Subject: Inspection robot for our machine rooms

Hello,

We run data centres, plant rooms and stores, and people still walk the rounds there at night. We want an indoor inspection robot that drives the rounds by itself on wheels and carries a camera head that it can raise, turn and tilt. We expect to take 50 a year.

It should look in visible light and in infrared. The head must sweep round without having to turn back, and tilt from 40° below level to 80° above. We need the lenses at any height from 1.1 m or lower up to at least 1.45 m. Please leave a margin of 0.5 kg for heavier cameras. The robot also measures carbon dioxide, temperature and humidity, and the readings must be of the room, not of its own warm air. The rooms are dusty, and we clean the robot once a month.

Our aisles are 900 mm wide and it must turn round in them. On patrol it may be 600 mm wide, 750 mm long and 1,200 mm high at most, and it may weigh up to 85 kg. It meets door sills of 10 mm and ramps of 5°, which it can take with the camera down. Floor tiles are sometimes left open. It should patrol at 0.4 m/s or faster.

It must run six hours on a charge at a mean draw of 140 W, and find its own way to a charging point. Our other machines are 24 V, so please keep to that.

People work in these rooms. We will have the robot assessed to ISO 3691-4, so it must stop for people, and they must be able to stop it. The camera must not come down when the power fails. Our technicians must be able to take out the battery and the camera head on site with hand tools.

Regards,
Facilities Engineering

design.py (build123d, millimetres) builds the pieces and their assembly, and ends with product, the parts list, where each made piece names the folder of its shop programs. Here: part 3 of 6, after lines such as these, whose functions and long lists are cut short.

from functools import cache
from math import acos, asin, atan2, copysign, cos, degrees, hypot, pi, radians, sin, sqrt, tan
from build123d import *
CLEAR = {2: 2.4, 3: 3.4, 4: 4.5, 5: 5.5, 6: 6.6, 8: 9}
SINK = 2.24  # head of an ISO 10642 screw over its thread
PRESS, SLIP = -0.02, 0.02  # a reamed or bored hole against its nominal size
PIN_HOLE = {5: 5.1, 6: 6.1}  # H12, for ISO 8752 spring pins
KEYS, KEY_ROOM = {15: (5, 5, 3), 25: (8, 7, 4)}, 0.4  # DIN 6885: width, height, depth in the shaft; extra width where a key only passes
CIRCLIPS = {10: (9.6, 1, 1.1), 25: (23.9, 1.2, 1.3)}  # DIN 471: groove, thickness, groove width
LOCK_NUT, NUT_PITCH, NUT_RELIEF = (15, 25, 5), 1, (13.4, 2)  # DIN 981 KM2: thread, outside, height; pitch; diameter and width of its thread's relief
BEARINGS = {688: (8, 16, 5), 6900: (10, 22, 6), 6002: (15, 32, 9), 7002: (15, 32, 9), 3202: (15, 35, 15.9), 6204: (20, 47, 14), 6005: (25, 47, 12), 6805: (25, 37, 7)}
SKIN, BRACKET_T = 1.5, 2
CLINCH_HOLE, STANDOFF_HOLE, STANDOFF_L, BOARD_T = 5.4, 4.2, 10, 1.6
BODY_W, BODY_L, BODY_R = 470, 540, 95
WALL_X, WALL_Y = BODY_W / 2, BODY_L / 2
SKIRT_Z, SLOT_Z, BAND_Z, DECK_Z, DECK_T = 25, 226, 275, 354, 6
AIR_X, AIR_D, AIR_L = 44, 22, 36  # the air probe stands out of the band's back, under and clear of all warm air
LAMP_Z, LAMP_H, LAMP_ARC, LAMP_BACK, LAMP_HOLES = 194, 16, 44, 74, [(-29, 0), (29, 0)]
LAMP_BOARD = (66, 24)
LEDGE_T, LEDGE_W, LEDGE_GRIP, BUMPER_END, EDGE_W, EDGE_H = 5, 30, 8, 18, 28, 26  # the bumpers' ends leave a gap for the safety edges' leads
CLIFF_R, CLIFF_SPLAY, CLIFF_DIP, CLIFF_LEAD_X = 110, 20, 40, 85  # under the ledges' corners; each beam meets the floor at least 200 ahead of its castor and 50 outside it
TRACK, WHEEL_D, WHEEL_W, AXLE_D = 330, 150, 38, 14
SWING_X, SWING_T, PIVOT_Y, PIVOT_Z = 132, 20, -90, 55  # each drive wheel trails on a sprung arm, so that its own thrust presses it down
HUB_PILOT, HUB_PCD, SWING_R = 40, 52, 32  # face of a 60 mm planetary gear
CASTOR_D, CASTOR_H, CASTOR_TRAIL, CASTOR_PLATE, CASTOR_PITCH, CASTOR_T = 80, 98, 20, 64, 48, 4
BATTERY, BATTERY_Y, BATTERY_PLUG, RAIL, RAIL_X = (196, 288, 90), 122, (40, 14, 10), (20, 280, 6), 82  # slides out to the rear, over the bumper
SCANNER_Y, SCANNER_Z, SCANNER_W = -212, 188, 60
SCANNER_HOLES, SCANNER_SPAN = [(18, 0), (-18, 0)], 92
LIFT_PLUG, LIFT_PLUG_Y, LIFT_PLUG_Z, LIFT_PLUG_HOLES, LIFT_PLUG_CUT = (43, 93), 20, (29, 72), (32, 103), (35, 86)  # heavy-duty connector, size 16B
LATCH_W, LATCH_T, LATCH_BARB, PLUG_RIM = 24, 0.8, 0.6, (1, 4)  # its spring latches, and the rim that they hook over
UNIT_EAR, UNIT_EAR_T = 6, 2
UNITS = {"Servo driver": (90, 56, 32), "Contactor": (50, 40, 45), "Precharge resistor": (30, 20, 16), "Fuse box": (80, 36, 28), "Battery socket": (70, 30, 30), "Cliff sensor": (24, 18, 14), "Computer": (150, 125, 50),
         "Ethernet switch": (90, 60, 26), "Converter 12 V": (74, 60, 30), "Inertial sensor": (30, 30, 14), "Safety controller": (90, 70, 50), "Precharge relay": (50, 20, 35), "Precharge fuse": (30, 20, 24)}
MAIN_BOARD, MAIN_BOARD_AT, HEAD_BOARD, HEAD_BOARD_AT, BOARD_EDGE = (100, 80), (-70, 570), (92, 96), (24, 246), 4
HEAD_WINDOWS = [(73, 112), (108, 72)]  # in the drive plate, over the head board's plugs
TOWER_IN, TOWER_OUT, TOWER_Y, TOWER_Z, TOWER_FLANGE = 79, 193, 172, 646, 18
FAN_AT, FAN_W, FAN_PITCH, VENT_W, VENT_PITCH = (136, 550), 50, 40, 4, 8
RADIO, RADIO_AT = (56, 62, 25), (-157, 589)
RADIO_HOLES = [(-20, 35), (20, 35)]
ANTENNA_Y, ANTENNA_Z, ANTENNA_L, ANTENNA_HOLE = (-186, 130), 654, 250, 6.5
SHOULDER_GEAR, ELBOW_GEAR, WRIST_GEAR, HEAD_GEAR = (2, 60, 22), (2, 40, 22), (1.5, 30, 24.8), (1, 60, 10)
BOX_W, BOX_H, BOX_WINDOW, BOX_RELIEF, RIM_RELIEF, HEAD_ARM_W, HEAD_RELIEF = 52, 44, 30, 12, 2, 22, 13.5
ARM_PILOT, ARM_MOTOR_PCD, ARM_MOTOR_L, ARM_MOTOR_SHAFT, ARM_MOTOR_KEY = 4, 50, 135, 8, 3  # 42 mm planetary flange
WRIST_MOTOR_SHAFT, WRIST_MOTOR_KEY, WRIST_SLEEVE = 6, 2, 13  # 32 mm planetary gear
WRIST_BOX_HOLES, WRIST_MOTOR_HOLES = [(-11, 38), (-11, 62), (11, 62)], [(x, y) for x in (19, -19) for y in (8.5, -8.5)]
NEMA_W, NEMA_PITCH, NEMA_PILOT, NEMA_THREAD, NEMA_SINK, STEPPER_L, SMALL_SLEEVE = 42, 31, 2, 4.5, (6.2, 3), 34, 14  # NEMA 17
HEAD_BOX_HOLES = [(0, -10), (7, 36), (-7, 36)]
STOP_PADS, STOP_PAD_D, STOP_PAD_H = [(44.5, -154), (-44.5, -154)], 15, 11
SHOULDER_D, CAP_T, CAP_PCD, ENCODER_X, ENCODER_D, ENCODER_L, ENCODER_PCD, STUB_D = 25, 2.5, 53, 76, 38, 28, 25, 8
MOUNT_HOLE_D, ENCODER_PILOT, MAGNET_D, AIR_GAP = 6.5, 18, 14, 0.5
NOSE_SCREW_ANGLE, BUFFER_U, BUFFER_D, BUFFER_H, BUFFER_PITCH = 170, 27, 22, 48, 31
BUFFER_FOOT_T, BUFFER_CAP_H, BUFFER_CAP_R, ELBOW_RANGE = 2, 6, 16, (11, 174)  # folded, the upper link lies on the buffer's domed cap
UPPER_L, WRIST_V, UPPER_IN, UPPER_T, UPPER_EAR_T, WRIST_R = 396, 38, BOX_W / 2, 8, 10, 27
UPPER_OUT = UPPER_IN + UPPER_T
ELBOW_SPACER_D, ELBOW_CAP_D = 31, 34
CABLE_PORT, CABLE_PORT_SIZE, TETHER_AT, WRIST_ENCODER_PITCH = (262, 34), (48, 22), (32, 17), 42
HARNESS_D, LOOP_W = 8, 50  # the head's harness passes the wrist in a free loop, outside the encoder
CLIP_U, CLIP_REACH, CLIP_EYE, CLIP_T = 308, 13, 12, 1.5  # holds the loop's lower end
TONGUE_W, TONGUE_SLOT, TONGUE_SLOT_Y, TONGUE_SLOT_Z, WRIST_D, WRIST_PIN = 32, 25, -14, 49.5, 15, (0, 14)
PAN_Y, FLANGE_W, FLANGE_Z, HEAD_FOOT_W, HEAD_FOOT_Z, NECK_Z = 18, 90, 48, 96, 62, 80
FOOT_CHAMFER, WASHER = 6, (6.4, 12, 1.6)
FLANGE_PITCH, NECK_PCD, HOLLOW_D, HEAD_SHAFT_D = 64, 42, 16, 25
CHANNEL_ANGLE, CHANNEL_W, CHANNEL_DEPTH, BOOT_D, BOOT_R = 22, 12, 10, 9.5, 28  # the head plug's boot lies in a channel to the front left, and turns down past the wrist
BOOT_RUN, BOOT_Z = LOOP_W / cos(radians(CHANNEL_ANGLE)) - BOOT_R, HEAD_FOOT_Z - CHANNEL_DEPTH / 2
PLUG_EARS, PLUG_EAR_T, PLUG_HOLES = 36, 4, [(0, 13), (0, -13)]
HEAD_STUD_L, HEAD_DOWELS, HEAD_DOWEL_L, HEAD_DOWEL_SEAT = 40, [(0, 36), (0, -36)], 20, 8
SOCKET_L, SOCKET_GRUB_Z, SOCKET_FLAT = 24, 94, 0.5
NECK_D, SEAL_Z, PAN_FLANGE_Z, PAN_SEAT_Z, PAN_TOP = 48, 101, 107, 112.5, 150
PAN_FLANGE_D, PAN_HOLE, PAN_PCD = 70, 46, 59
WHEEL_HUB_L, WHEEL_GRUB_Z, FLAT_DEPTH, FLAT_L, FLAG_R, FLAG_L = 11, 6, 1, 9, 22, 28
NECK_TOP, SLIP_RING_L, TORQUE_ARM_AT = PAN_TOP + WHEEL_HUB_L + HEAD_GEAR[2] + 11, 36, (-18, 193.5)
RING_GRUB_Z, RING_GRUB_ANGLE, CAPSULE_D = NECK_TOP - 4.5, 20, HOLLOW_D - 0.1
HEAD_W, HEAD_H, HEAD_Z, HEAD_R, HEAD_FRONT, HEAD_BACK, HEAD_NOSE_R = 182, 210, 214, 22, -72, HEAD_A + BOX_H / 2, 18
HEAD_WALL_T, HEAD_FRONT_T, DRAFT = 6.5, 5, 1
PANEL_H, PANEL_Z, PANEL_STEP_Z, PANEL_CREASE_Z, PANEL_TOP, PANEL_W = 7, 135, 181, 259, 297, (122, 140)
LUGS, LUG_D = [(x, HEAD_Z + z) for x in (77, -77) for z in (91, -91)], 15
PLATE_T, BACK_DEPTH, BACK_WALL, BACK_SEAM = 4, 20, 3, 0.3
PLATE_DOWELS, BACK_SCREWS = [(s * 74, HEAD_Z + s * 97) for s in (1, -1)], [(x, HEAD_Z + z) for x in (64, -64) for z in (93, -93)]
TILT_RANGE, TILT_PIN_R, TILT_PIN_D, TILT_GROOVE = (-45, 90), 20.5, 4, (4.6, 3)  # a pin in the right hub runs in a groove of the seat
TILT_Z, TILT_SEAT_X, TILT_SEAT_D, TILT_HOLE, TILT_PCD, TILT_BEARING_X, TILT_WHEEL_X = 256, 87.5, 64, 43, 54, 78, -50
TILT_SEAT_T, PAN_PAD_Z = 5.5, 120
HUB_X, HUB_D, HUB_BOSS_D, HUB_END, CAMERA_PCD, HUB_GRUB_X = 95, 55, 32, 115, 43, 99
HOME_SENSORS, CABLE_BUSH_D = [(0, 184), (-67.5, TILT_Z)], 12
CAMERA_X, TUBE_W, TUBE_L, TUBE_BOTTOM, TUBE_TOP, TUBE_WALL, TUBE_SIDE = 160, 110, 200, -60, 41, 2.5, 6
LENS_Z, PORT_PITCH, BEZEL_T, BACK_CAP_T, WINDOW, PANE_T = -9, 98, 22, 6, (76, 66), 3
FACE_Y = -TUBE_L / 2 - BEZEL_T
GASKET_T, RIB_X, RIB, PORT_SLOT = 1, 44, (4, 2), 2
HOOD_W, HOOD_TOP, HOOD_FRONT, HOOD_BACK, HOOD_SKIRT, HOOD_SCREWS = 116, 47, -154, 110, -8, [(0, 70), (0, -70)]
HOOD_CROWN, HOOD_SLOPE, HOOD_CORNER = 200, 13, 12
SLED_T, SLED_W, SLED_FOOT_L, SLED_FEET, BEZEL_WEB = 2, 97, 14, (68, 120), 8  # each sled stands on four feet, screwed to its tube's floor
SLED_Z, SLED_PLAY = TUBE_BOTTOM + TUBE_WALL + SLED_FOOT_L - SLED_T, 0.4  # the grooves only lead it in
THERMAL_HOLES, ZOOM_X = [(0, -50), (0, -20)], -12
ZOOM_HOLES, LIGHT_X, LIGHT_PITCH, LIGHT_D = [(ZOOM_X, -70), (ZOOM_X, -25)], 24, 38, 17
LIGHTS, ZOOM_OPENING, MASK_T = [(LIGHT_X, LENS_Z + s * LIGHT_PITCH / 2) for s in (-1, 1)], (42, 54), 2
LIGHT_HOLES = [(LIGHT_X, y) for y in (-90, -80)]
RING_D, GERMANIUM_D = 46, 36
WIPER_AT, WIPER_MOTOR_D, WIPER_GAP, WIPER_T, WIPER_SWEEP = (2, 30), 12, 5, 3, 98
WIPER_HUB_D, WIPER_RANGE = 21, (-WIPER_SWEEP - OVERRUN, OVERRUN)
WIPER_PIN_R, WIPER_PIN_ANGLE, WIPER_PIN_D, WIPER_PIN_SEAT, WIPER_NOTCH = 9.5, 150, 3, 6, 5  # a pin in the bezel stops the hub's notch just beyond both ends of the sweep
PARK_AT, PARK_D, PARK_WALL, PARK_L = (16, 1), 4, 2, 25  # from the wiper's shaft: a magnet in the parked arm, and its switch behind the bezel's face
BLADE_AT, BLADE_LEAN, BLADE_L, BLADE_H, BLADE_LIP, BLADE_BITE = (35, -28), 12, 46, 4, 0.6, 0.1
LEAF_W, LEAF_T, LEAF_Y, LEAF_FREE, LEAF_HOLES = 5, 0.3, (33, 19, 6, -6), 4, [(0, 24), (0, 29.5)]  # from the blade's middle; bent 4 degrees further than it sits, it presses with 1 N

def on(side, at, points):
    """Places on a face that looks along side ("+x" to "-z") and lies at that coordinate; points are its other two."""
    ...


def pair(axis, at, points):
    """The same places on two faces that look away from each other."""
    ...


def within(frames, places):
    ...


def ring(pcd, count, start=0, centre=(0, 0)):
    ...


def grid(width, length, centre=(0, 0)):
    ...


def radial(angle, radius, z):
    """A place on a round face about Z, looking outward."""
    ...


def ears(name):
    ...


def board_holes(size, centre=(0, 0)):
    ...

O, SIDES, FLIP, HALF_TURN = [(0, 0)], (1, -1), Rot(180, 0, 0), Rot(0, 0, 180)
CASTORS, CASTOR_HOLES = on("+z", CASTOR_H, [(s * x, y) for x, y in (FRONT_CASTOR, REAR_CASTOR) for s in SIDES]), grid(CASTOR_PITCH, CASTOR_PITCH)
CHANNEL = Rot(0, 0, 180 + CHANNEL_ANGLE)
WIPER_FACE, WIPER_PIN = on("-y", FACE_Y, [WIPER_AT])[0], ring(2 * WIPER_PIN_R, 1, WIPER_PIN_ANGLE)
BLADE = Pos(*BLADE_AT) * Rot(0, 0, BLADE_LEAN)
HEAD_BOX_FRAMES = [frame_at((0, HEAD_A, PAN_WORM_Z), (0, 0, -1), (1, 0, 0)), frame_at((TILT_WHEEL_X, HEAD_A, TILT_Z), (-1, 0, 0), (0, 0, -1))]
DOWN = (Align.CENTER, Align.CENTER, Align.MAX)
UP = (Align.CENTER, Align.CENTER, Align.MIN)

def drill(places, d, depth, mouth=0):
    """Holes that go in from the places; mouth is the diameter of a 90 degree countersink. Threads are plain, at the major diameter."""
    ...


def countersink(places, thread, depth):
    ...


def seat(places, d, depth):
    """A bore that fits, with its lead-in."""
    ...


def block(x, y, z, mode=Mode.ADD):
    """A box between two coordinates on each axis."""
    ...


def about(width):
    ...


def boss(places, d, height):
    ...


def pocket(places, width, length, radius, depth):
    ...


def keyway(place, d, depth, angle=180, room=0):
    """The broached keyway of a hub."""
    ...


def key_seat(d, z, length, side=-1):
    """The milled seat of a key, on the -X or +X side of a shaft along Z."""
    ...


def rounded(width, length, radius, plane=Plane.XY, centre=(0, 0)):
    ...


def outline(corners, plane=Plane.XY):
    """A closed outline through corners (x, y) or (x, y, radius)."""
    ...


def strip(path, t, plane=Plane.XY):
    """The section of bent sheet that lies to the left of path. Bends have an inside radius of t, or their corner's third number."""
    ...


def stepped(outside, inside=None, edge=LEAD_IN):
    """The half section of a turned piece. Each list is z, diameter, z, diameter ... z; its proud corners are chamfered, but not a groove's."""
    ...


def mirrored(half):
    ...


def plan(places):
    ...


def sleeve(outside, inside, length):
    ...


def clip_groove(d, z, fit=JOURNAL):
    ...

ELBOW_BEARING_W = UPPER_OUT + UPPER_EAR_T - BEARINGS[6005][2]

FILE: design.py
# ---- Wrist and neck

def make_wrist_bracket():
    with BuildPart() as part:
        extrude(outline([(-WRIST_R, FLANGE_Z), (-WRIST_R, -WRIST_R, WRIST_R), (WRIST_R, -WRIST_R, WRIST_R), (WRIST_R, FLANGE_Z, 6.5), (WRIST_R + 10, FLANGE_Z), (WRIST_R + 10, FLANGE_Z + 1), (-WRIST_R, FLANGE_Z + 1)], Plane.YZ), TONGUE_W / 2, both=True)
        block(about(FLANGE_W), (PAN_Y - FLANGE_W / 2, PAN_Y + FLANGE_W / 2), (FLANGE_Z, HEAD_FOOT_Z))
        pocket(on("+y", PAN_Y + FLANGE_W / 2, [(0, TONGUE_SLOT_Z - 50)]), TONGUE_SLOT, 100, 8.5, PAN_Y + FLANGE_W / 2 - TONGUE_SLOT_Y)
        seat(on("+x", TONGUE_W / 2, O), WRIST_D, TONGUE_W)
        keyway(on("+x", TONGUE_W / 2, O)[0], WRIST_D, TONGUE_W)
        drill(on("+x", TONGUE_W / 2, [WRIST_PIN]), PIN_HOLE[5], TONGUE_W)
        drill(on("+z", HEAD_FOOT_Z, grid(FLANGE_PITCH, FLANGE_PITCH, (0, PAN_Y))), 6, HEAD_FOOT_Z - FLANGE_Z)
        top = lambda points: within(Pos(0, PAN_Y) * CHANNEL, on("+z", HEAD_FOOT_Z, points))
        drill(on("+z", HEAD_FOOT_Z, [(x, PAN_Y + y) for x, y in HEAD_DOWELS]), 5 + PRESS, HEAD_DOWEL_SEAT)
        pocket(top([(BOOT_RUN / 2, 0)]), BOOT_RUN + 24, CHANNEL_W, 4.5, CHANNEL_DEPTH)  # way of the harness
        pocket(top([(BOOT_RUN + BOOT_R / 2, 0)]), BOOT_R + 8, CHANNEL_W, 4.5, HEAD_FOOT_Z - FLANGE_Z)
        pocket(top(O), CHANNEL_W, PLUG_EARS + 1, 4.5, PLUG_EAR_T)
        drill(top(PLUG_HOLES), 3, PLUG_EAR_T + 6.5)
    return part.part


def make_wrist_shaft():
    end = TONGUE_W / 2 + 1 + BEARINGS[6002][2]
    with BuildPart() as part:
        revolve(stepped((-UPPER_OUT - 8, STUB_D, -end, WRIST_D - SLIP, end)), Axis.Z)
        key_seat(WRIST_D, 0, TONGUE_W)
    return part.part


def make_head_foot():
    with BuildPart() as part:
        block(about(HEAD_FOOT_W), about(HEAD_FOOT_W), (HEAD_FOOT_Z, NECK_Z))
        chamfer(part.edges().filter_by(Axis.Z), FOOT_CHAMFER)
        drill(on("+z", NECK_Z, grid(FLANGE_PITCH, FLANGE_PITCH)), CLEAR[6], NECK_Z - HEAD_FOOT_Z)
        seat(on("+z", NECK_Z, O), HEAD_SHAFT_D, NECK_Z - HEAD_FOOT_Z)
        countersink(on("-z", HEAD_FOOT_Z, ring(NECK_PCD - 2, 4, 45)), 5, NECK_Z - HEAD_FOOT_Z)
        for at, d in zip(HEAD_DOWELS, (5 + SLIP, 5.2)):  # the second dowel only clocks the head
            seat(on("-z", HEAD_FOOT_Z, [at]), d, HEAD_DOWEL_L - HEAD_DOWEL_SEAT + 1)
    return part.part


def flat(z):
    """The flat of a set screw, on the +X side of a head shaft."""
    block((HEAD_SHAFT_D / 2 - FLAT_DEPTH, HEAD_SHAFT_D), about(HEAD_SHAFT_D), (z - FLAT_L / 2, z + FLAT_L / 2), Mode.SUBTRACT)


def make_neck():
    clip = PAN_TOP + WHEEL_HUB_L + HEAD_GEAR[2]
    with BuildPart() as part:
        revolve(stepped((NECK_Z - 4, HEAD_SHAFT_D - 0.05, NECK_Z, NECK_D, SEAL_Z, 40, PAN_FLANGE_Z - 0.5, 28.5, PAN_FLANGE_Z + 1, HEAD_SHAFT_D - 0.01, *clip_groove(HEAD_SHAFT_D, clip, -0.01), NECK_TOP), (NECK_Z - 4, HOLLOW_D, NECK_TOP)), Axis.Z)
        revolve(outline([(NECK_D / 2 - 1, NECK_Z), (NECK_D / 2 + 8, NECK_Z), (NECK_D / 2 + 8, NECK_Z + 2), (NECK_D / 2, NECK_Z + 10), (NECK_D / 2 - 1, NECK_Z + 10)], Plane.XZ), Axis.Z)
        drill(on("-z", NECK_Z, ring(NECK_PCD - 2, 4, 45)), 5, 15)
        flat(PAN_TOP + WHEEL_GRUB_Z)
        drill([radial(0, NECK_D / 2, SOCKET_GRUB_Z)], 4, NECK_D / 2)  # set screws of the socket and the slip ring
        drill([radial(RING_GRUB_ANGLE, HEAD_SHAFT_D / 2, RING_GRUB_Z)], 3, HEAD_SHAFT_D / 2)
    return part.part


# ---- Head

def head_section(y, inset=0):
    """The body's outline at y; it narrows toward the front by the pattern's draft."""
    less = inset + (HEAD_BACK - y) * tan(radians(DRAFT))
    return rounded(HEAD_W - 2 * less, HEAD_H - 2 * less, HEAD_R - less, Plane.XZ.offset(-y), (0, HEAD_Z))


def front_panel(y, inset):
    """The raised panel on a face at y: narrow below, and ramped away above its crease."""
    def shape(less):
        low, high = PANEL_W[0] / 2 - less, PANEL_W[1] / 2 - less
        return mirrored([(low, PANEL_Z + less, 3), (low, PANEL_STEP_Z + less, 2), (high, PANEL_STEP_Z + less, 2), (high, PANEL_TOP - less, 3)])
    with BuildPart() as part:
        loft([outline(shape(inset), Plane.XZ.offset(-y - 1)), outline(shape(inset + 1.5), Plane.XZ.offset(PANEL_H - y))], ruled=True)
        extrude(outline([(y - PANEL_H, PANEL_CREASE_Z), (y - 0.3, PANEL_TOP), (y - PANEL_H, PANEL_TOP)], Plane.YZ), HEAD_W / 2, both=True, mode=Mode.SUBTRACT)
    return part.part


def head_solid(back, inset, wall):
    """The body's outside, or with inset and wall the room in it."""
    with BuildPart() as part:
        extrude(head_section(back, inset), back - HEAD_FRONT - wall, taper=DRAFT)
        fillet(part.faces().sort_by(Axis.Y)[0].edges(), HEAD_NOSE_R - inset)
        add(front_panel(HEAD_FRONT + wall, wall))
    return part.part


def head_room(back):
    with BuildPart() as part:
        add(head_solid(back, HEAD_WALL_T, HEAD_FRONT_T))
        for x, z in LUGS:  # lugs for the drive plate
            lug = rounded(3 * LUG_D, 3 * LUG_D, LUG_D / 2, Plane.XZ.offset(-back), (x + copysign(LUG_D, x), z + copysign(LUG_D, z - HEAD_Z)))
            extrude(lug, back - HEAD_FRONT, taper=-DRAFT, mode=Mode.SUBTRACT)
        pad = rounded(PAN_FLANGE_D, 30, 3, Plane.XZ.offset(-back), (0, PAN_PAD_Z - 15))  # for the pan housing's screws; it runs out to the rim, where a riser feeds it
        extrude(pad, back - HEAD_FRONT, taper=-DRAFT, mode=Mode.SUBTRACT)
    return part.part


def tilt_seat_holes(lift=0):
    return pair("x", TILT_SEAT_X + lift, ring(TILT_PCD, 4, 45, (0, TILT_Z)))


def make_head_body():
    with BuildPart() as part:
        add(head_solid(HEAD_BACK, 0, 0))
        add(head_room(HEAD_BACK), mode=Mode.SUBTRACT)
        drill(pair("x", TILT_SEAT_X + 5, [(0, TILT_Z)]), TILT_SEAT_D + 2, 5)
        seat(pair("x", TILT_SEAT_X, [(0, TILT_Z)]), TILT_HOLE, 10)
        drill(tilt_seat_holes(), 3, 10)
        drill(on("-z", PAN_SEAT_Z - 5, O), PAN_FLANGE_D + 2, 5)
        seat(on("-z", PAN_SEAT_Z, O), PAN_HOLE, 12)
        drill(on("-z", PAN_SEAT_Z, ring(PAN_PCD, 6)), 4, 12)
        drill(on("+y", HEAD_BACK, LUGS), 4, 16)
        drill(on("+y", HEAD_BACK, PLATE_DOWELS), 3 + PRESS, 12 - PLATE_T)
    return part.part


def make_pan_housing():
    _, outer, width = BEARINGS[6805]
    with BuildPart() as part:
        revolve(stepped((PAN_FLANGE_Z, PAN_FLANGE_D, PAN_SEAT_Z, PAN_HOLE - 0.05, PAN_TOP), (PAN_FLANGE_Z, outer + PRESS, PAN_FLANGE_Z + 1 + width, outer - 3, PAN_TOP - width, outer + PRESS, PAN_TOP)), Axis.Z)
        countersink(on("-z", PAN_FLANGE_Z, ring(PAN_PCD, 6)), 4, PAN_SEAT_Z - PAN_FLANGE_Z)
    return part.part


def make_pan_spacer():
    return sleeve(28.5, HEAD_SHAFT_D + 0.1, PAN_TOP - PAN_FLANGE_Z - 1 - 2 * BEARINGS[6805][2])


TILT_GROOVE_ARC = (179 - TILT_RANGE[1], 181 - TILT_RANGE[0])


def make_tilt_seat():
    _, outer, width = BEARINGS[6805]
    inner = TILT_BEARING_X - TILT_SEAT_X
    with BuildPart() as part:
        revolve(stepped((inner, TILT_HOLE - 0.05, 0, TILT_SEAT_D, TILT_SEAT_T), (inner, outer + PRESS, inner + width, outer - 3, inner + width + 1, 28, TILT_SEAT_T - 4, 32, TILT_SEAT_T)), Axis.Z)
        countersink(on("+z", TILT_SEAT_T, ring(TILT_PCD, 4, 45)), 3, TILT_SEAT_T)
        with BuildSketch(Plane.XY.offset(TILT_SEAT_T)):  # groove of the stop pin
            with BuildLine(mode=Mode.PRIVATE) as arc:
                CenterArc((0, 0), TILT_PIN_R, TILT_GROOVE_ARC[0], TILT_GROOVE_ARC[1] - TILT_GROOVE_ARC[0])
            SlotArc(arc.line.edge(), TILT_GROOVE[0])
        extrude(amount=-TILT_GROOVE[1], mode=Mode.SUBTRACT)
    return part.part


TILT_GRUB_X = TILT_WHEEL_X + HEAD_GEAR[2] / 2 + WHEEL_HUB_L - WHEEL_GRUB_Z


def make_tilt_shaft():
    groove, _, wide = CIRCLIPS[HEAD_SHAFT_D]
    d = HEAD_SHAFT_D - 0.01
    with BuildPart() as part:
        revolve(stepped((-HUB_END, d, -TILT_BEARING_X, groove, wide - TILT_BEARING_X, d, TILT_BEARING_X - wide, groove, TILT_BEARING_X, d, HUB_END), (-HUB_END, HOLLOW_D, HUB_END)), Axis.Z)
        for z in (-HUB_GRUB_X, TILT_GRUB_X, HUB_GRUB_X):
            flat(z)
        drill([radial(0, d / 2, 0)], CABLE_BUSH_D, d / 2)
    return part.part


def make_camera_hub():
    face = CAMERA_X - TUBE_W / 2
    with BuildPart() as part:
        revolve(stepped((HUB_X, HUB_D, face, HUB_BOSS_D - 0.1, HUB_END), (HUB_X, HEAD_SHAFT_D + 0.02, HUB_END)), Axis.Z)
        countersink(on("-z", HUB_X, ring(CAMERA_PCD, 4, 45)), 4, face - HUB_X)
        drill([radial(0, HUB_D / 2, HUB_GRUB_X)], 5, HUB_D / 2)
        drill(on("-z", HUB_X, [(-TILT_PIN_R, 0)]), TILT_PIN_D + PRESS, face - HUB_X)
    return part.part


def box_screws(lift=0):
    return within(HEAD_BOX_FRAMES, on("+y", BOX_H / 2 + lift, HEAD_BOX_HOLES))

def make_drive_plate():
    gap = BACK_WALL + 0.5
    with BuildPart() as part:
        extrude(rounded(HEAD_W - 2 * gap, HEAD_H - 2 * gap, HEAD_R - gap, Plane.XZ.offset(-HEAD_BACK - PLATE_T), (0, HEAD_Z)), PLATE_T)
        back = lambda points: on("+y", HEAD_BACK + PLATE_T, points)
        drill(back(LUGS) + box_screws(PLATE_T), CLEAR[4], PLATE_T)
        drill(back(board_holes(HEAD_BOARD, HEAD_BOARD_AT)), STANDOFF_HOLE, PLATE_T)
        drill(back(HOME_SENSORS + [TORQUE_ARM_AT]), CLEAR[3], PLATE_T)
        drill(back(PLATE_DOWELS[:1]), 3 + SLIP, PLATE_T)
        drill(back(PLATE_DOWELS[1:]), 3.3, PLATE_T)  # the second dowel only clocks the plate
        drill(back(BACK_SCREWS), 4, PLATE_T)
        for window in HEAD_WINDOWS:
            pocket(back([HEAD_BOARD_AT]), *window, 3, PLATE_T)
    return part.part


def make_head_cover():
    def shell(inset):
        with BuildPart() as solid:
            extrude(head_section(HEAD_BACK, inset), inset - BACK_DEPTH)
            fillet(solid.faces().sort_by(Axis.Y)[-1].edges(), 12 - inset)
        return solid.part
    with BuildPart() as part:
        add(shell(0))
        add(shell(BACK_WALL), mode=Mode.SUBTRACT)
        block(about(2 * HEAD_W), (HEAD_BACK, HEAD_BACK + BACK_SEAM), (0, 2 * HEAD_Z), Mode.SUBTRACT)
        boss(on("+y", HEAD_BACK + PLATE_T, BACK_SCREWS), 13, BACK_DEPTH - PLATE_T - 2)
        drill(on("+y", HEAD_BACK + BACK_DEPTH, BACK_SCREWS), 8, BACK_DEPTH - PLATE_T - 4)
        drill(on("+y", HEAD_BACK + BACK_DEPTH, BACK_SCREWS), CLEAR[4], BACK_DEPTH)
    return part.part


# ---- Cameras; the left tube is the right one turned round

def tube_section(y):
    half = TUBE_W / 2
    return outline(mirrored([(half - 5, TUBE_BOTTOM, 3), (half, -30, 30), (half, 33, 8), (14, TUBE_TOP, 40)]), Plane.XZ.offset(-y))


PORTS = [(s * PORT_PITCH / 2, LENS_Z) for s in SIDES]


def make_camera_tube():
    inner, floor, roof, rail = TUBE_W / 2 - TUBE_SIDE, TUBE_BOTTOM + TUBE_WALL, TUBE_TOP - TUBE_WALL, SLED_W / 2 + SLED_PLAY
    low, high = SLED_Z - SLED_PLAY, SLED_Z + SLED_T + SLED_PLAY
    room = [(inner - 1.5, floor, 2), (inner - 0.5, low - 2.2), (inner - 5, low - 2.2), (inner - 5, low), (rail, low), (rail, high), (inner - 5, high), (inner - 5, high + 2.2),
            (inner + 1, high + 2.2), (inner + 2.5, -30), (inner, -26), (inner, LENS_Z - 6), (inner - 4.5, LENS_Z - 4, 2), (inner - 4.5, LENS_Z + 4, 2), (inner, LENS_Z + 6), (inner, 31, 4), (14, roof)]
    with BuildPart() as part:
        extrude(tube_section(TUBE_L / 2), TUBE_L)
        block(about(10), about(TUBE_L), (TUBE_TOP - 1, HOOD_TOP - SKIN - 0.1))
        extrude(outline(mirrored(room), Plane.XZ), TUBE_L / 2, both=True, mode=Mode.SUBTRACT)
        drill(on("+y", TUBE_L / 2, PORTS), 3.3, TUBE_L)
        for x, z in PORTS:  # the screw ports are open to the inside, so that the die has one mandrel
            block((x, x - copysign(TUBE_SIDE, x)), about(TUBE_L), (z - PORT_SLOT / 2, z + PORT_SLOT / 2), Mode.SUBTRACT)
        for s in SIDES:
            extrude(rounded(RIB[0], 2 * RIB[1], 1, Plane.XZ, (s * RIB_X, TUBE_BOTTOM)), TUBE_L / 2, both=True)
        drill(pair("y", TUBE_L / 2, PORTS), 4, 14)
        seat(on("-x", -TUBE_W / 2, O), HUB_BOSS_D, 14)
        drill(on("-x", -TUBE_W / 2, ring(CAMERA_PCD, 4, 45)), 4, 12)
        drill(on("+z", HOOD_TOP, HOOD_SCREWS), 4, 12)
        countersink(on("-z", TUBE_BOTTOM, grid(*SLED_FEET)), 3, TUBE_WALL)
    return part.part


def make_bezel(wiper):
    with BuildPart() as part:
        extrude(tube_section(-TUBE_L / 2 - GASKET_T), BEZEL_T - GASKET_T)
        front = lambda points: on("-y", FACE_Y, points)
        pocket(front([(0, LENS_Z)]), WINDOW[0] + 0.4, WINDOW[1] + 0.4, 3.2, PANE_T)
        pocket(front([(0, LENS_Z)]), WINDOW[0] - 6, WINDOW[1] - 6, 6.5, BEZEL_T)
        pocket(on("+y", -TUBE_L / 2, [(0, LENS_Z - 7)]), WINDOW[0] + 4, WINDOW[1] + 8, 8.5, BEZEL_T - BEZEL_WEB)
        drill(front(PORTS), CLEAR[4], BEZEL_T)
        drill(front(PORTS), 7.5, 4)
        if wiper:
            drill(front([WIPER_AT]), CLEAR[3], BEZEL_T)
            drill(on("+y", -TUBE_L / 2, [WIPER_AT]), WIPER_MOTOR_D, BEZEL_T - 3)
            drill(within(WIPER_FACE, on("+z", 0, WIPER_PIN)), WIPER_PIN_D + PRESS, WIPER_PIN_SEAT)
            drill(within(WIPER_FACE, on("-z", -BEZEL_T, [PARK_AT])), PARK_D + 0.1, BEZEL_T - PARK_WALL)
    return part.part


def make_bezel_gasket():
    with BuildPart() as part:
        extrude(tube_section(-TUBE_L / 2), GASKET_T)
        pocket(on("+y", -TUBE_L / 2, [(0, (TUBE_TOP + TUBE_BOTTOM) / 2)]), PORT_PITCH - 10, TUBE_TOP - TUBE_BOTTOM - 8, 14, GASKET_T)
        drill(on("+y", -TUBE_L / 2, PORTS), CLEAR[4], GASKET_T)
    return part.part


def make_camera_cap():
    with BuildPart() as part:
        extrude(tube_section(TUBE_L / 2 + BACK_CAP_T), BACK_CAP_T)
        for s in SIDES:
            extrude(rounded(16, 14, 3, Plane.XZ.offset(-TUBE_L / 2 - BACK_CAP_T), (s * 36, TUBE_BOTTOM)), BACK_CAP_T)
        drill(on("+y", TUBE_L / 2 + BACK_CAP_T, PORTS), CLEAR[4], BACK_CAP_T)
    return part.part


def make_camera_hood():
    half, apex = HOOD_W / 2, HOOD_TOP + (HOOD_CROWN + SKIN) * (1 / cos(radians(HOOD_SLOPE)) - 1)
    eave, hem = apex - half * tan(radians(HOOD_SLOPE)), HUB_D / 2 + 0.4
    with BuildPart() as part:
        extrude(strip([(half, HOOD_SKIRT), (half, eave, HOOD_CORNER), (0, apex, HOOD_CROWN), (-half, eave, HOOD_CORNER), (-half, HOOD_SKIRT)], SKIN, Plane.XZ.offset(-HOOD_BACK)), HOOD_BACK - HOOD_FRONT, dir=(0, -1, 0))
        extrude(outline([(HOOD_FRONT, HOOD_SKIRT), (FACE_Y, HOOD_SKIRT), (HOOD_FRONT, hem - 2)], Plane.YZ), HOOD_W, both=True, mode=Mode.SUBTRACT)
        extrude(outline([(-hem - 14, HOOD_SKIRT), (hem + 14, HOOD_SKIRT), (hem, hem, 16), (-hem, hem, 16)], Plane.YZ), HOOD_W, both=True, mode=Mode.SUBTRACT)
        drill(on("+z", HOOD_TOP + 1, HOOD_SCREWS), CLEAR[4], 2 * SKIN)
    return part.part


def make_camera_sled():
    with BuildPart() as part:
        extrude(rounded(SLED_W, TUBE_L - 0.6, 2, Plane.XY.offset(SLED_Z)), SLED_T)
        drill(on("+z", SLED_Z + SLED_T, THERMAL_HOLES + ZOOM_HOLES + LIGHT_HOLES), CLEAR[3], SLED_T)
        drill(on("+z", SLED_Z + SLED_T, grid(*SLED_FEET)), STANDOFF_HOLE, SLED_T)
    return part.part


def make_thermal_mask():
    with BuildPart() as part:
        extrude(rounded(*WINDOW, 3), PANE_T)
        drill(on("+z", PANE_T, O), GERMANIUM_D + 4.3, PANE_T)
    return part.part


def make_zoom_mask():
    """Behind the pane; its bar keeps the lamps' light out of the lens."""
    with BuildPart() as part:
        extrude(rounded(WINDOW[0] - 6.3, WINDOW[1] - 6.3, 6.5), -MASK_T)
        pocket(on("+z", 0, [(ZOOM_X + 1, 0)]), *ZOOM_OPENING, 5, MASK_T)
        drill(on("+z", 0, [(x, z - LENS_Z) for x, z in LIGHTS]), LIGHT_D - 1, MASK_T)
    return part.part


def make_lens_ring():
    with BuildPart() as part:
        revolve(stepped((-3, GERMANIUM_D + 4, PANE_T, RING_D, PANE_T + 3), (-3, GERMANIUM_D + 0.2, PANE_T + 1, GERMANIUM_D - 3, PANE_T + 3)), Axis.Z)
    return part.part


def make_wiper_arm():
    top, (back, front) = WIPER_GAP + WIPER_T, LEAF_Y[:2]
    knee = plan(within(BLADE, on("+z", 0, [(3.5, back + 2), (3.5, front + 2), (-3.5, front + 2), (-3.5, back - 7)])))
    with BuildPart() as part:
        extrude(outline([(0, 4), (*knee[0], 4), (*knee[1], 1.5), (*knee[2], 1.5), (*knee[3], 2), (0, -4)], Plane.XY.offset(WIPER_GAP)), WIPER_T, dir=(0, 0, 1))
        boss(on("+z", 0.5, O), WIPER_HUB_D, top - 0.5)
        spare = 2 * degrees(asin((WIPER_NOTCH - WIPER_PIN_D) / 4 / WIPER_PIN_R))
        with BuildSketch(Plane.XY.offset(top)):
            with BuildLine(mode=Mode.PRIVATE) as arc:
                CenterArc((0, 0), WIPER_PIN_R, WIPER_PIN_ANGLE - WIPER_RANGE[1] + spare, WIPER_RANGE[1] - WIPER_RANGE[0] - 2 * spare)
            SlotArc(arc.line.edge(), WIPER_NOTCH)
        extrude(amount=-top, mode=Mode.SUBTRACT)
        drill(on("+z", top, [PARK_AT]), PARK_D + 0.1, WIPER_T)
        drill(on("+z", top, O), 3 + SLIP, top)
        drill(within(BLADE, on("+z", top, LEAF_HOLES)), 2, WIPER_T)
        drill([radial(180, WIPER_HUB_D / 2, 4)], 3, WIPER_HUB_D / 2)
    return part.part


def make_wiper_leaf():
    top = WIPER_GAP + WIPER_T
    with BuildPart() as part:
        extrude(strip([(y, z, 5 * LEAF_T) for y, z in zip(LEAF_Y, (top, top, BLADE_H, BLADE_H))][::-1], LEAF_T, Plane.YZ), LEAF_W / 2, both=True)
        drill(on("+z", top + LEAF_T, LEAF_HOLES), CLEAR[2], LEAF_T)
    return part.part


# ---- Circuit boards, bare

def board(size, holes, d=3.2):
    with BuildPart() as part:
        extrude(rounded(*size, 2), BOARD_T)
        drill(on("+z", BOARD_T, holes), d, BOARD_T)
    return part.part


def make_lamp_board():
    return board(LAMP_BOARD, LAMP_HOLES)


def make_controller_board():
    return board(MAIN_BOARD, board_holes(MAIN_BOARD))


def make_head_board():
    return board(HEAD_BOARD, board_holes(HEAD_BOARD))


# ---- Standard parts

def round_part(outside, inside=None, edge=0):
    with BuildPart() as part:
        revolve(stepped(outside, inside, edge), Axis.Z)
    return part.part


@cache
def screw(kind, d, length):
    """A socket screw or a tapping screw; the face that bears lies on z = 0."""
    cap, key = {2: (3.8, 1.5), 3: (5.5, 2.5), 4: (7, 3), 5: (8.5, 4), 6: (10, 5), 8: (13, 6)}.get(d, (5.5, 2))
    head, top, key = {"ISO4762": ([(d / 2, 0), (cap / 2, 0), (cap / 2, 0.9 * d), (cap / 2 - 0.1 * d, d)], d, key),
                      "ISO7380": ([(d / 2, 0), (0.95 * d, 0), (0.95 * d, 0.12 * d), (0.4 * d, 0.55 * d)], 0.55 * d, 0.62 * d),
                      "TAPPING": ([(d / 2, 0), (cap / 2, 0), (cap / 2, 1.4), (1.8, 2.4)], 2.4, key),
                      "ISO10642": ([(d / 2, -(SINK - 1) * d / 2), (SINK * d / 2, 0)], 0, 0.62 * d),
                      "ISO4026": ([(d / 2, 0)], 0, d / 2)}[kind]
    with BuildPart() as part:
        revolve(outline([(0, -length), (0.38 * d, -length), (d / 2, 0.12 * d - length), *head, (0, top)], Plane.XZ), Axis.Z)
        with BuildSketch(Plane.XY.offset(top)):
            RegularPolygon(key / 2, 6, major_radius=False)
        extrude(amount=-0.4 * d, mode=Mode.SUBTRACT)
    return part.part


def nut(d, flats, height):
    with BuildPart() as part:
        with BuildSketch():
            RegularPolygon(flats / 2, 6, major_radius=False)
            Circle(d / 2, mode=Mode.SUBTRACT)
        extrude(amount=height)
    return part.part


def washer(hole, outside, thick):
    return round_part((0, outside, thick), (0, hole, thick))


def lock_nut():
    d, outside, height = LOCK_NUT
    with BuildPart() as part:
        add(round_part((0, outside - 4, 0.5, outside, height), (0, d, height)))
        with PolarLocations(outside / 2, 4, 45):
            Box(4, 4, height, align=UP, mode=Mode.SUBTRACT)
    return part.part


def grommet(hole, sheet):
    """Lies in a hole in a sheet whose face is at z = 0."""
    return round_part((-sheet - 1.5, hole + 5, -sheet, hole, 0, hole + 5, 1.5), (-sheet - 1.5, hole - 4, 1.5))


def inner_ring(number):
    bore, outer, width = BEARINGS[number]
    return round_part((0, bore + 0.32 * (outer - bore), width), (0, bore, width), 0.2)


def outer_ring(number):
    """With its seals, which lie 0.3 under its faces."""
    bore, outer, width = BEARINGS[number]
    rim = outer - 0.35 * (outer - bore)
    return round_part((0, outer, width), (0, rim, 0.3, bore + 0.32 * (outer - bore) + 0.06, width - 0.3, rim, width))


def circlip(d):
    groove, thick, _ = CIRCLIPS[d]
    with BuildPart() as part:
        boss([Pos(-0.02 * d, 0)], groove + 0.1 * d + 1.8, thick)
        drill(on("+z", thick, O), groove, thick)
        block((0, d), about(0.15 * d), (0, thick), Mode.SUBTRACT)
    return part.part


def spring_pin(d, length):
    """As it sits, sprung against its hole."""
    with BuildPart() as part:
        add(round_part((-length / 2, PIN_HOLE[d] + 0.08, length / 2), (-length / 2, 0.6 * d, length / 2), 0.4))
        block((0, d), about(0.5), about(length), Mode.SUBTRACT)
    return part.part


def dome_nut():
    """DIN 1587 M6."""
    with BuildPart() as part:
        add(nut(6, 10, 4.8))
        boss([Pos()], 9.5, 7.25)
        with Locations((0, 0, 7.25)):
            Sphere(4.75)
        drill(on("-z", 0, O), 6, 7.2)
    return part.part


def stop_pad():
    return round_part((-8, 4, 0, STOP_PAD_D, STOP_PAD_H))


def clinch_nut():
    return round_part((-0.9, CLINCH_HOLE, 0, 7.9, 2), (-0.9, 4, 2))


def key(d, length, square=False):
    """Lies as in its seat, on the -X side of a shaft along Z."""
    width, height, sunk = KEYS[d]
    with BuildPart() as part:
        with BuildSketch(Plane(on("-x", sunk - d / 2, O)[0])):
            (Rectangle if square else SlotOverall)(length, width, rotation=90)
        extrude(amount=height)
    return part.part


def unit(name):
    """A boxed unit on two ears, with its row of plugs."""
    length, width, height = UNITS[name]
    with BuildPart() as part:
        extrude(rounded(length + 4 * UNIT_EAR, min(width, 24), 2), UNIT_EAR_T)
        extrude(rounded(length, width, 2), height - 6)
        for x in (-length / 4, length / 4):
            block((x - length / 6, x + length / 6), (width / 2 - 14, width / 2 - 3), (height - 6, height))
        if length > 60:
            for k in range(3):
                block(about(length - 12), (7 * k - width / 2 + 4, 7 * k - width / 2 + 6), (height - 6, height - 2))
        drill(on("+z", UNIT_EAR_T, ears(name)), CLEAR[4], UNIT_EAR_T)
    return part.part


def battery():
    """A drawer pack: its plug in front; two breakers and a grip sunk in its back."""
    width, length, height = BATTERY
    with BuildPart() as part:
        Box(*BATTERY, align=UP)
        chamfer(part.edges(), 2.5)
        block(about(BATTERY_PLUG[0]), (-length / 2 - BATTERY_PLUG[1], 0), (4, 4 + BATTERY_PLUG[2]))
        pocket(on("+y", length / 2, [(-30, height - 24)]), 100, 24, 8, 22)
        pocket(on("+y", length / 2, [(60, height - 24)]), 48, 28, 3, 10)
        for x in (49, 71):
            block((x - 6, x + 6), (length / 2 - 10, length / 2 - 2), (height - 33, height - 15))
    return part.part


def battery_socket():
    width, depth, height = BATTERY_PLUG
    with BuildPart() as part:
        add(unit("Battery socket"))
        pocket(on("+y", UNITS["Battery socket"][1] / 2, [(0, RAIL[2] + 4 + height / 2)]), width + 1, height + 1, 0.5, depth + 0.5)
    return part.part


def slab(width, length, height):
    with BuildPart() as part:
        Box(width, length, height, align=UP)
    return part.part


def cliff_sensor():
    """Looks out of its bevelled edge."""
    length, width, height = UNITS["Cliff sensor"]
    with BuildPart() as part:
        extrude(rounded(length + 4 * UNIT_EAR, 12, 2), UNIT_EAR_T)
        extrude(outline([(-width / 2, 0), (width / 2, 0), (width / 2, height - 9), (width / 2 - 9 * tan(radians(CLIFF_DIP)), height), (-width / 2, height)], Plane.YZ), length / 2, both=True)
        drill(on("+z", UNIT_EAR_T, ears("Cliff sensor")), CLEAR[4], UNIT_EAR_T)
    return part.part


def air_probe():
    """Its slotted cap lets the room's air through."""
    with BuildPart() as part:
        add(round_part((-20, AIR_D, 0, AIR_D + 5, 3, AIR_D - 2, AIR_L), edge=0.5))
        pocket([radial(60 * k, AIR_D / 2, AIR_L - 13) for k in range(6)], 4, 18, 1.5, 4)
    return part.part


def lift_socket():
    with BuildPart() as part:
        extrude(rounded(LIFT_PLUG[0], LIFT_PLUG_HOLES[1] + 10, 4), 4)
        extrude(rounded(*LIFT_PLUG, 5), LIFT_PLUG_Z[0])
        extrude(rounded(LIFT_PLUG_CUT[0] - 1, LIFT_PLUG_CUT[1] - 1, 3), -DECK_T)
        pocket(on("+z", LIFT_PLUG_Z[0], O), *LIFT_PLUG_CUT, 3, 15)
        drill(on("+z", 4, grid(*LIFT_PLUG_HOLES)), CLEAR[4], 4)
        wall, rim, hook = LIFT_PLUG[0] / 2, LIFT_PLUG[0] / 2 + PLUG_RIM[0], LIFT_PLUG_Z[0] + PLUG_RIM[1]
        latch = [(wall - 1, 0), (rim + LATCH_T, 0), (rim + LATCH_T, hook + 3), (rim, hook + 3), (rim - LATCH_BARB, hook), (rim, hook), (rim, 4), (wall - 1, 4)]
        for s in SIDES:
            extrude(outline([(s * x, z) for x, z in latch], Plane.XZ), LATCH_W / 2, both=True)
    return part.part


def lift_plug():
    low, high = LIFT_PLUG_Z
    with BuildPart() as part:
        extrude(rounded(*LIFT_PLUG, 5, Plane.XY.offset(low)), high - low, taper=4)
        extrude(rounded(LIFT_PLUG[0] + 2 * PLUG_RIM[0], LIFT_PLUG[1], 5, Plane.XY.offset(low)), PLUG_RIM[1])
        extrude(rounded(LIFT_PLUG_CUT[0] - 0.3, LIFT_PLUG_CUT[1] - 0.3, 3, Plane.XY.offset(low)), -14)
    return part.part


def slip_ring_rotor():
    """With the torque arm that holds it to the drive plate."""
    x, z = TORQUE_ARM_AT
    with BuildPart() as part:
        boss(on("+z", NECK_TOP - 4, O), 12, z + 3 - NECK_TOP + 4)
        extrude(outline([(4, 1), (x + 4, HEAD_BACK - 12), (x + 4, HEAD_BACK), (x - 4, HEAD_BACK), (x - 4, HEAD_BACK - 12), (-4, -1)], Plane.XY.offset(z)), 3, both=True)
        drill(on("+y", HEAD_BACK, [TORQUE_ARM_AT]), 3, 8)
    return part.part


def head_plug_body():
    """Stands on the wrist's flange, so that the head mates it as it is set down; its boot runs out along +X."""
    with BuildPart() as part:
        add(round_part((HEAD_FOOT_Z + 0.5, 18, NECK_Z - 5, 12, NECK_Z + 4), edge=0.5))
        block(about(16), about(CHANNEL_W - 1), (HEAD_FOOT_Z - CHANNEL_DEPTH + 0.1, HEAD_FOOT_Z + 1))
        extrude(rounded(CHANNEL_W - 1, PLUG_EARS, 4, Plane.XY.offset(HEAD_FOOT_Z - PLUG_EAR_T)), PLUG_EAR_T - 0.2)
        countersink(on("+z", HEAD_FOOT_Z - 0.2, PLUG_HOLES), 3, PLUG_EAR_T)
        with BuildLine(Plane.XZ) as path:
            Line((0, BOOT_Z), (BOOT_RUN, BOOT_Z))
            CenterArc((BOOT_RUN, BOOT_Z - BOOT_R), BOOT_R, 90, -90)
        with BuildSketch(Plane.YZ) as boot:
            with Locations((0, BOOT_Z)):
                Circle(BOOT_D / 2)
        sweep(boot.sketch, path.line)
    return part.part


def head_socket():
    """Has no flange, so that it passes down the neck on the slip ring's lead; a set screw in its flat holds and clocks it."""
    low = NECK_Z - 4
    with BuildPart() as part:
        add(round_part((low, CAPSULE_D, low + SOCKET_L), (low, 12.1, NECK_Z + 4.5, 0, low + SOCKET_L), 0.5))
        block((CAPSULE_D / 2 - SOCKET_FLAT, CAPSULE_D), about(CAPSULE_D), (SOCKET_GRUB_Z - 2.1, SOCKET_GRUB_Z + 2.1), Mode.SUBTRACT)
    return part.part


def castor_plate():
    with BuildPart() as part:
        extrude(rounded(CASTOR_PLATE, CASTOR_PLATE, 6), -CASTOR_T)
        boss(on("-z", 0, O), 44, 9)
        boss(on("-z", -9, O), 12, 5)
        drill(on("+z", 0, CASTOR_HOLES), CLEAR[6], CASTOR_T)
    return part.part


CASTOR_AXLE = (CASTOR_TRAIL, CASTOR_D / 2 - CASTOR_H)


def castor_fork():
    y, z = CASTOR_AXLE
    with BuildPart() as part:
        boss(on("-z", -9, O), 46, 7)
        extrude(outline([(-15, -16), (y - 12, z - 9, 8), (y + 10, z - 9, 8), (y + 10, -36, 10), (15, -16)], Plane.YZ), 17, both=True)
        block(about(28), about(200), (-16, -CASTOR_H), Mode.SUBTRACT)
        boss(on("+x", -17, [CASTOR_AXLE]), 10, 34)
        drill(on("+z", -9, O), 12.1, 5.5)
    return part.part


def tyre(d, width, inside):
    with BuildPart() as part:
        revolve(outline([(inside / 2, -width / 2), (d / 2, -width / 2, 5), (d / 2, width / 2, 5), (inside / 2, width / 2)], Plane.XZ), Axis.Z)
    return part.part


def drive_wheel():
    with BuildPart() as part:
        add(tyre(WHEEL_D, WHEEL_W, AXLE_D))
        with Locations(*pair("z", WHEEL_W / 2, O)):
            Cylinder(54, 12, align=DOWN, mode=Mode.SUBTRACT)
        add(round_part((-WHEEL_W / 2, 32, WHEEL_W / 2 - 6), (-WHEEL_W / 2, AXLE_D, WHEEL_W / 2 - 6)))
        block((0, AXLE_D / 2 + 2.3), about(5), about(WHEEL_W), Mode.SUBTRACT)
    return part.part


HUB_FACE, HUB_SEAT, HUB_NOSE = SWING_X - SWING_T / 2, TRACK / 2 - WHEEL_W / 2, TRACK / 2 + WHEEL_W / 2 - 6


def wheel_gearmotor():
    with BuildPart() as part:
        add(round_part((4, 52, 36, 57, 72, 60, HUB_FACE, HUB_PILOT, HUB_FACE + 6), (4, 0, HUB_FACE - 14, 17.1, HUB_FACE + 6), 0.5))
        drill(on("+z", HUB_FACE, ring(HUB_PCD, 4, 45)), 5, 12)
    return part.part


def wheel_motor_shaft():
    with BuildPart() as part:
        add(round_part((HUB_FACE - 13.5, 17, HUB_SEAT, AXLE_D, HUB_NOSE - 0.5)))
        block((0, AXLE_D / 2 + 2), about(5), (HUB_SEAT + 3, HUB_NOSE - 4))
        drill(on("+z", HUB_NOSE - 0.5, O), 5, 16)
    return part.part


def motor_shaft(d, length, key=None):
    """Stands out along -Z from the motor's face, with a flat, or with a key of that width and reach."""
    with BuildPart() as part:
        add(round_part((-length, d, 8)))
        if key:
            block((0, d / 2 + 0.4 * key[0]), about(key[0] - 0.02), (-key[1], -4.5))
        else:
            block((d / 2 - 0.5, d), about(d), (-length, -6), Mode.SUBTRACT)
    return part.part


def arm_gearmotor():
    with BuildPart() as part:
        add(round_part((-ARM_PILOT, BEARINGS[3202][1], 0, 42, 48, 41, 52, 42, 104, 40, ARM_MOTOR_L), edge=0.3))
        extrude(rounded(42, 42, 2), 6)
        drill(on("+z", 6, ring(ARM_MOTOR_PCD, 4, 45)), CLEAR[3], 6)
        drill(on("-z", -ARM_PILOT, O), ARM_MOTOR_SHAFT + 0.1, ARM_PILOT + 8.2)
    return part.part


def wrist_gearmotor():
    with BuildPart() as part:
        add(round_part((-2, BEARINGS[7002][1], 0, 29, 6, 32, 44, 31, 48, 32, 100), edge=0.3))
        extrude(rounded(46, 32.5, 2), 5)
        drill(on("+z", 5, WRIST_MOTOR_HOLES), CLEAR[3], 5)
        drill(on("-z", -2, O), WRIST_MOTOR_SHAFT + 0.1, 10.2)
    return part.part


def stepper():
    with BuildPart() as part:
        Box(NEMA_W, NEMA_W, STEPPER_L, align=UP)
        chamfer(part.edges().filter_by(Axis.Z), 4)
        boss(on("-z", 0, O), BEARINGS[6900][1], NEMA_PILOT)
        drill(on("-z", 0, grid(NEMA_PITCH, NEMA_PITCH)), 3, NEMA_THREAD)
        drill(on("-z", -NEMA_PILOT, O), 5.1, NEMA_PILOT + 8.2)
    return part.part


def rest_buffer():
    with BuildPart() as part:
        with BuildSketch():
            Circle(BUFFER_D / 2)
            SlotCenterToCenter(BUFFER_PITCH, 8, rotation=90)
        extrude(amount=BUFFER_FOOT_T)
        boss([Pos()], BUFFER_D, BUFFER_H - BUFFER_CAP_H)
        drill(on("+z", BUFFER_FOOT_T, ring(BUFFER_PITCH, 2, 90)), CLEAR[3], BUFFER_FOOT_T)
    return part.part


def buffer_cap():
    with BuildPart() as part:
        boss([Pos()], BUFFER_D, BUFFER_CAP_H + 1)
        with Locations((0, 0, BUFFER_CAP_H - BUFFER_CAP_R)):
            Sphere(BUFFER_CAP_R, mode=Mode.INTERSECT)
    return part.part


def port_grommet():
    """Lies in the left cheek's port, whose outer face is at z = 0."""
    width, height = CABLE_PORT_SIZE
    with BuildPart() as part:
        extrude(rounded(width, height, 8.5), -UPPER_T)
        for z in (0, -UPPER_T - 1.5):
            extrude(rounded(width + 5, height + 5, 11, Plane.XY.offset(z)), 1.5)
        pocket(on("+z", 1.5, O), width - 4, height - 4, 6.5, UPPER_T + 3)
    return part.part


def harness_clip():
    """Its tab lies on z = 0, round the screw; the harness runs along X."""
    eye = [(-CLIP_REACH, CLIP_EYE / 2)]
    with BuildPart() as part:
        block(about(10), (-CLIP_REACH, 5), (0, CLIP_T))
        boss(on("+x", -5, eye), CLIP_EYE, 10)
        drill(on("+x", 5, eye), HARNESS_D, 10)
        drill(on("+z", CLIP_T, O), CLEAR[4], CLIP_T)
    return part.part


def shoulder_encoder():
    with BuildPart() as part:
        add(round_part((-2.5, ENCODER_PILOT - 0.03, 0, ENCODER_D, ENCODER_L), (-2.5, MAGNET_D + 2 * AIR_GAP, 18 + AIR_GAP, 0, ENCODER_L), 0.5))
        drill(on("-z", 0, ring(ENCODER_PCD, 3)), 3, 7)
    return part.part


ELBOW_ENCODER_W = ELBOW_BEARING_W - 15


def elbow_encoder():
    with BuildPart() as part:
        add(round_part((ELBOW_ENCODER_W, 48, ELBOW_ENCODER_W + 12), (ELBOW_ENCODER_W, ELBOW_SPACER_D + 0.1, ELBOW_ENCODER_W + 12)))
        with Locations(Pos(0, 0, ELBOW_ENCODER_W + 8) * Rot(0, 0, degrees(atan2(*TETHER_AT[::-1]))) * Pos(20, 0)):
            Box(hypot(*TETHER_AT) - 20, 8, 3, align=(Align.MIN, Align.CENTER, Align.MIN))
        boss(on("+z", ELBOW_ENCODER_W + 8, [TETHER_AT]), 8, UPPER_OUT - ELBOW_ENCODER_W - 8)
        drill(on("+z", UPPER_OUT, [TETHER_AT]), 3, 8)
    return part.part


def wrist_encoder():
    with BuildPart() as part:
        add(round_part((0, 34, 10)))
        with BuildSketch():
            SlotCenterToCenter(WRIST_ENCODER_PITCH, 9)
        extrude(amount=2)
        drill(on("-z", 0, O), MAGNET_D + 2 * AIR_GAP, 8.5 + AIR_GAP)
        drill(on("+z", 2, ring(WRIST_ENCODER_PITCH, 2)), CLEAR[3], 2)
    return part.part


def scanner():
    with BuildPart() as part:
        extrude(rounded(SCANNER_W, SCANNER_W, 4), 46)
        revolve(outline([(0, 46), (29, 46), (25, 82, 4), (0, 82)], Plane.XZ), Axis.Z)
        drill(on("-z", 0, SCANNER_HOLES), 4, 8)
    return part.part


def safety_edge():
    """A hollow rubber profile whose foot grips the ledge."""
    half, groove = EDGE_H / 2, LEDGE_T / 2 - 0.4
    section = [(0, half, 2), (0, groove), (LEDGE_GRIP, groove), (LEDGE_GRIP, -groove), (0, -groove), (0, -half, 2), (EDGE_W, -half, 11), (EDGE_W, half, 11)]
    x, y = WALL_X + LEDGE_W, WALL_Y + LEDGE_W
    with BuildPart() as part:
        with BuildLine() as path:
            FilletPolyline((x, -BUMPER_END), (x, -y), (-x, -y), (-x, -BUMPER_END), radius=BODY_R + LEDGE_W)
        sweep(outline(section, Plane((x, -BUMPER_END, 0), x_dir=(1, 0, 0), z_dir=(0, -1, 0))), path.line)
    return part.part


def radio():
    width, height, depth = RADIO
    with BuildPart() as part:
        extrude(rounded(width, height, 2), depth)
        for x, y in RADIO_HOLES:
            extrude(rounded(9, 16, 3, centre=(x, y - 3)), 2)
        drill(on("+z", 2, RADIO_HOLES), CLEAR[3], 2)
        drill(on("+y", height / 2, [(0, -ANTENNA_Y[0] - TOWER_Y)]), 6, 8)
    return part.part


def antenna_socket(height):
    """From the face that it stands on; a stud below, a thread for the whip above."""
    steps = (-7, 6, 0, 13, 5, 9, height - 14, 18, height) if height > 20 else (-7, 6, 0, 18, height)
    return round_part(steps, (-7, 0, height - 6, 6, height), 0.8)


def antenna():
    with BuildPart() as part:
        revolve(outline([(0, -5), (3, -5), (3, 0), (9, 0), (8.5, 16), (4.5, 33), (1.2, 35), (1.2, 94), (2.8, 95), (2.8, 112), (1.2, 113), (1.2, 176), (2.8, 177), (2.8, 194), (1.2, 195),
                         (1.2, ANTENNA_L - 14), (2.2, ANTENNA_L - 13), (2.2, ANTENNA_L), (0, ANTENNA_L)], Plane.XZ), Axis.Z)
    return part.part


def fan():
    with BuildPart() as part:
        extrude(rounded(FAN_W, FAN_W, 4), 10)
        drill(on("+z", 10, O), FAN_W - 3, 10)
        boss(on("+z", 1, O), 22, 8)
        with Locations((0, 0, 5)):
            with PolarLocations(17, 7):
                Box(14, 1, 7, rotation=(40, 0, 0))
        drill(on("+z", 10, grid(FAN_PITCH, FAN_PITCH)), 3, 10)
    return part.part


def home_sensor():
    with BuildPart() as part:
        block(about(10), about(10), (0, 30))
        drill(on("-z", 0, O), 3, 8)
    return part.part


def camera_module(width, height, y, lens, front, holes):
    """Body on a foot that stands on the sled, with a lens barrel toward the pane."""
    x, floor = holes[0][0], SLED_Z + SLED_T
    with BuildPart() as part:
        extrude(rounded(width, height, 3, Plane.XZ.offset(-y[1]), (x, LENS_Z)), y[1] - y[0])
        block((x - 12, x + 12), y, (floor, LENS_Z))
        boss(on("-y", y[0], [(x, LENS_Z)]), lens, y[0] - front)
        drill(on("-y", front, [(x, LENS_Z)]), lens - 8, 3)
        drill(on("-z", floor, holes), 3, 7)
    return part.part

def spotlight():
    with BuildPart() as part:
        boss(on("-y", -75, LIGHTS), LIGHT_D, -75 - FACE_Y - PANE_T - 3)
        block((LIGHT_X - 6, LIGHT_X + 6), (-95, -75), (SLED_Z + SLED_T, LIGHTS[1][1]))
        drill(on("-y", FACE_Y + PANE_T + 3, LIGHTS), 5, 5, LIGHT_D - 3)
        drill(on("-z", SLED_Z + SLED_T, LIGHT_HOLES), 3, 7)
    return part.part


def pane():
    with BuildPart() as part:
        extrude(rounded(*WINDOW, 3), PANE_T)
    return part.part


def wiper_blade():
    with BuildPart() as part:
        extrude(outline(mirrored([(BLADE_LIP / 2, -BLADE_BITE), (BLADE_LIP / 2, BLADE_H / 2), (2, BLADE_H / 2), (2, BLADE_H)]), Plane.XZ), BLADE_L / 2, both=True)
    return part.part


def blade_clip():
    """Grips the blade's back and the end of the leaf."""
    half, back = LEAF_W / 2, BLADE_H + LEAF_T
    with BuildPart() as part:
        extrude(rounded(LEAF_W + 2, BLADE_H - 0.5, 0.8, Plane.XZ, (0, BLADE_H)), 4.5, both=True)
        extrude(outline(mirrored([(2, 0), (2, BLADE_H), (half, BLADE_H), (half, back)]), Plane.XZ), 4.5, both=True, mode=Mode.SUBTRACT)
    return part.part


# ---- Every copy, with the body that carries it

COPIES = {}
FOUR = range(1, 5)
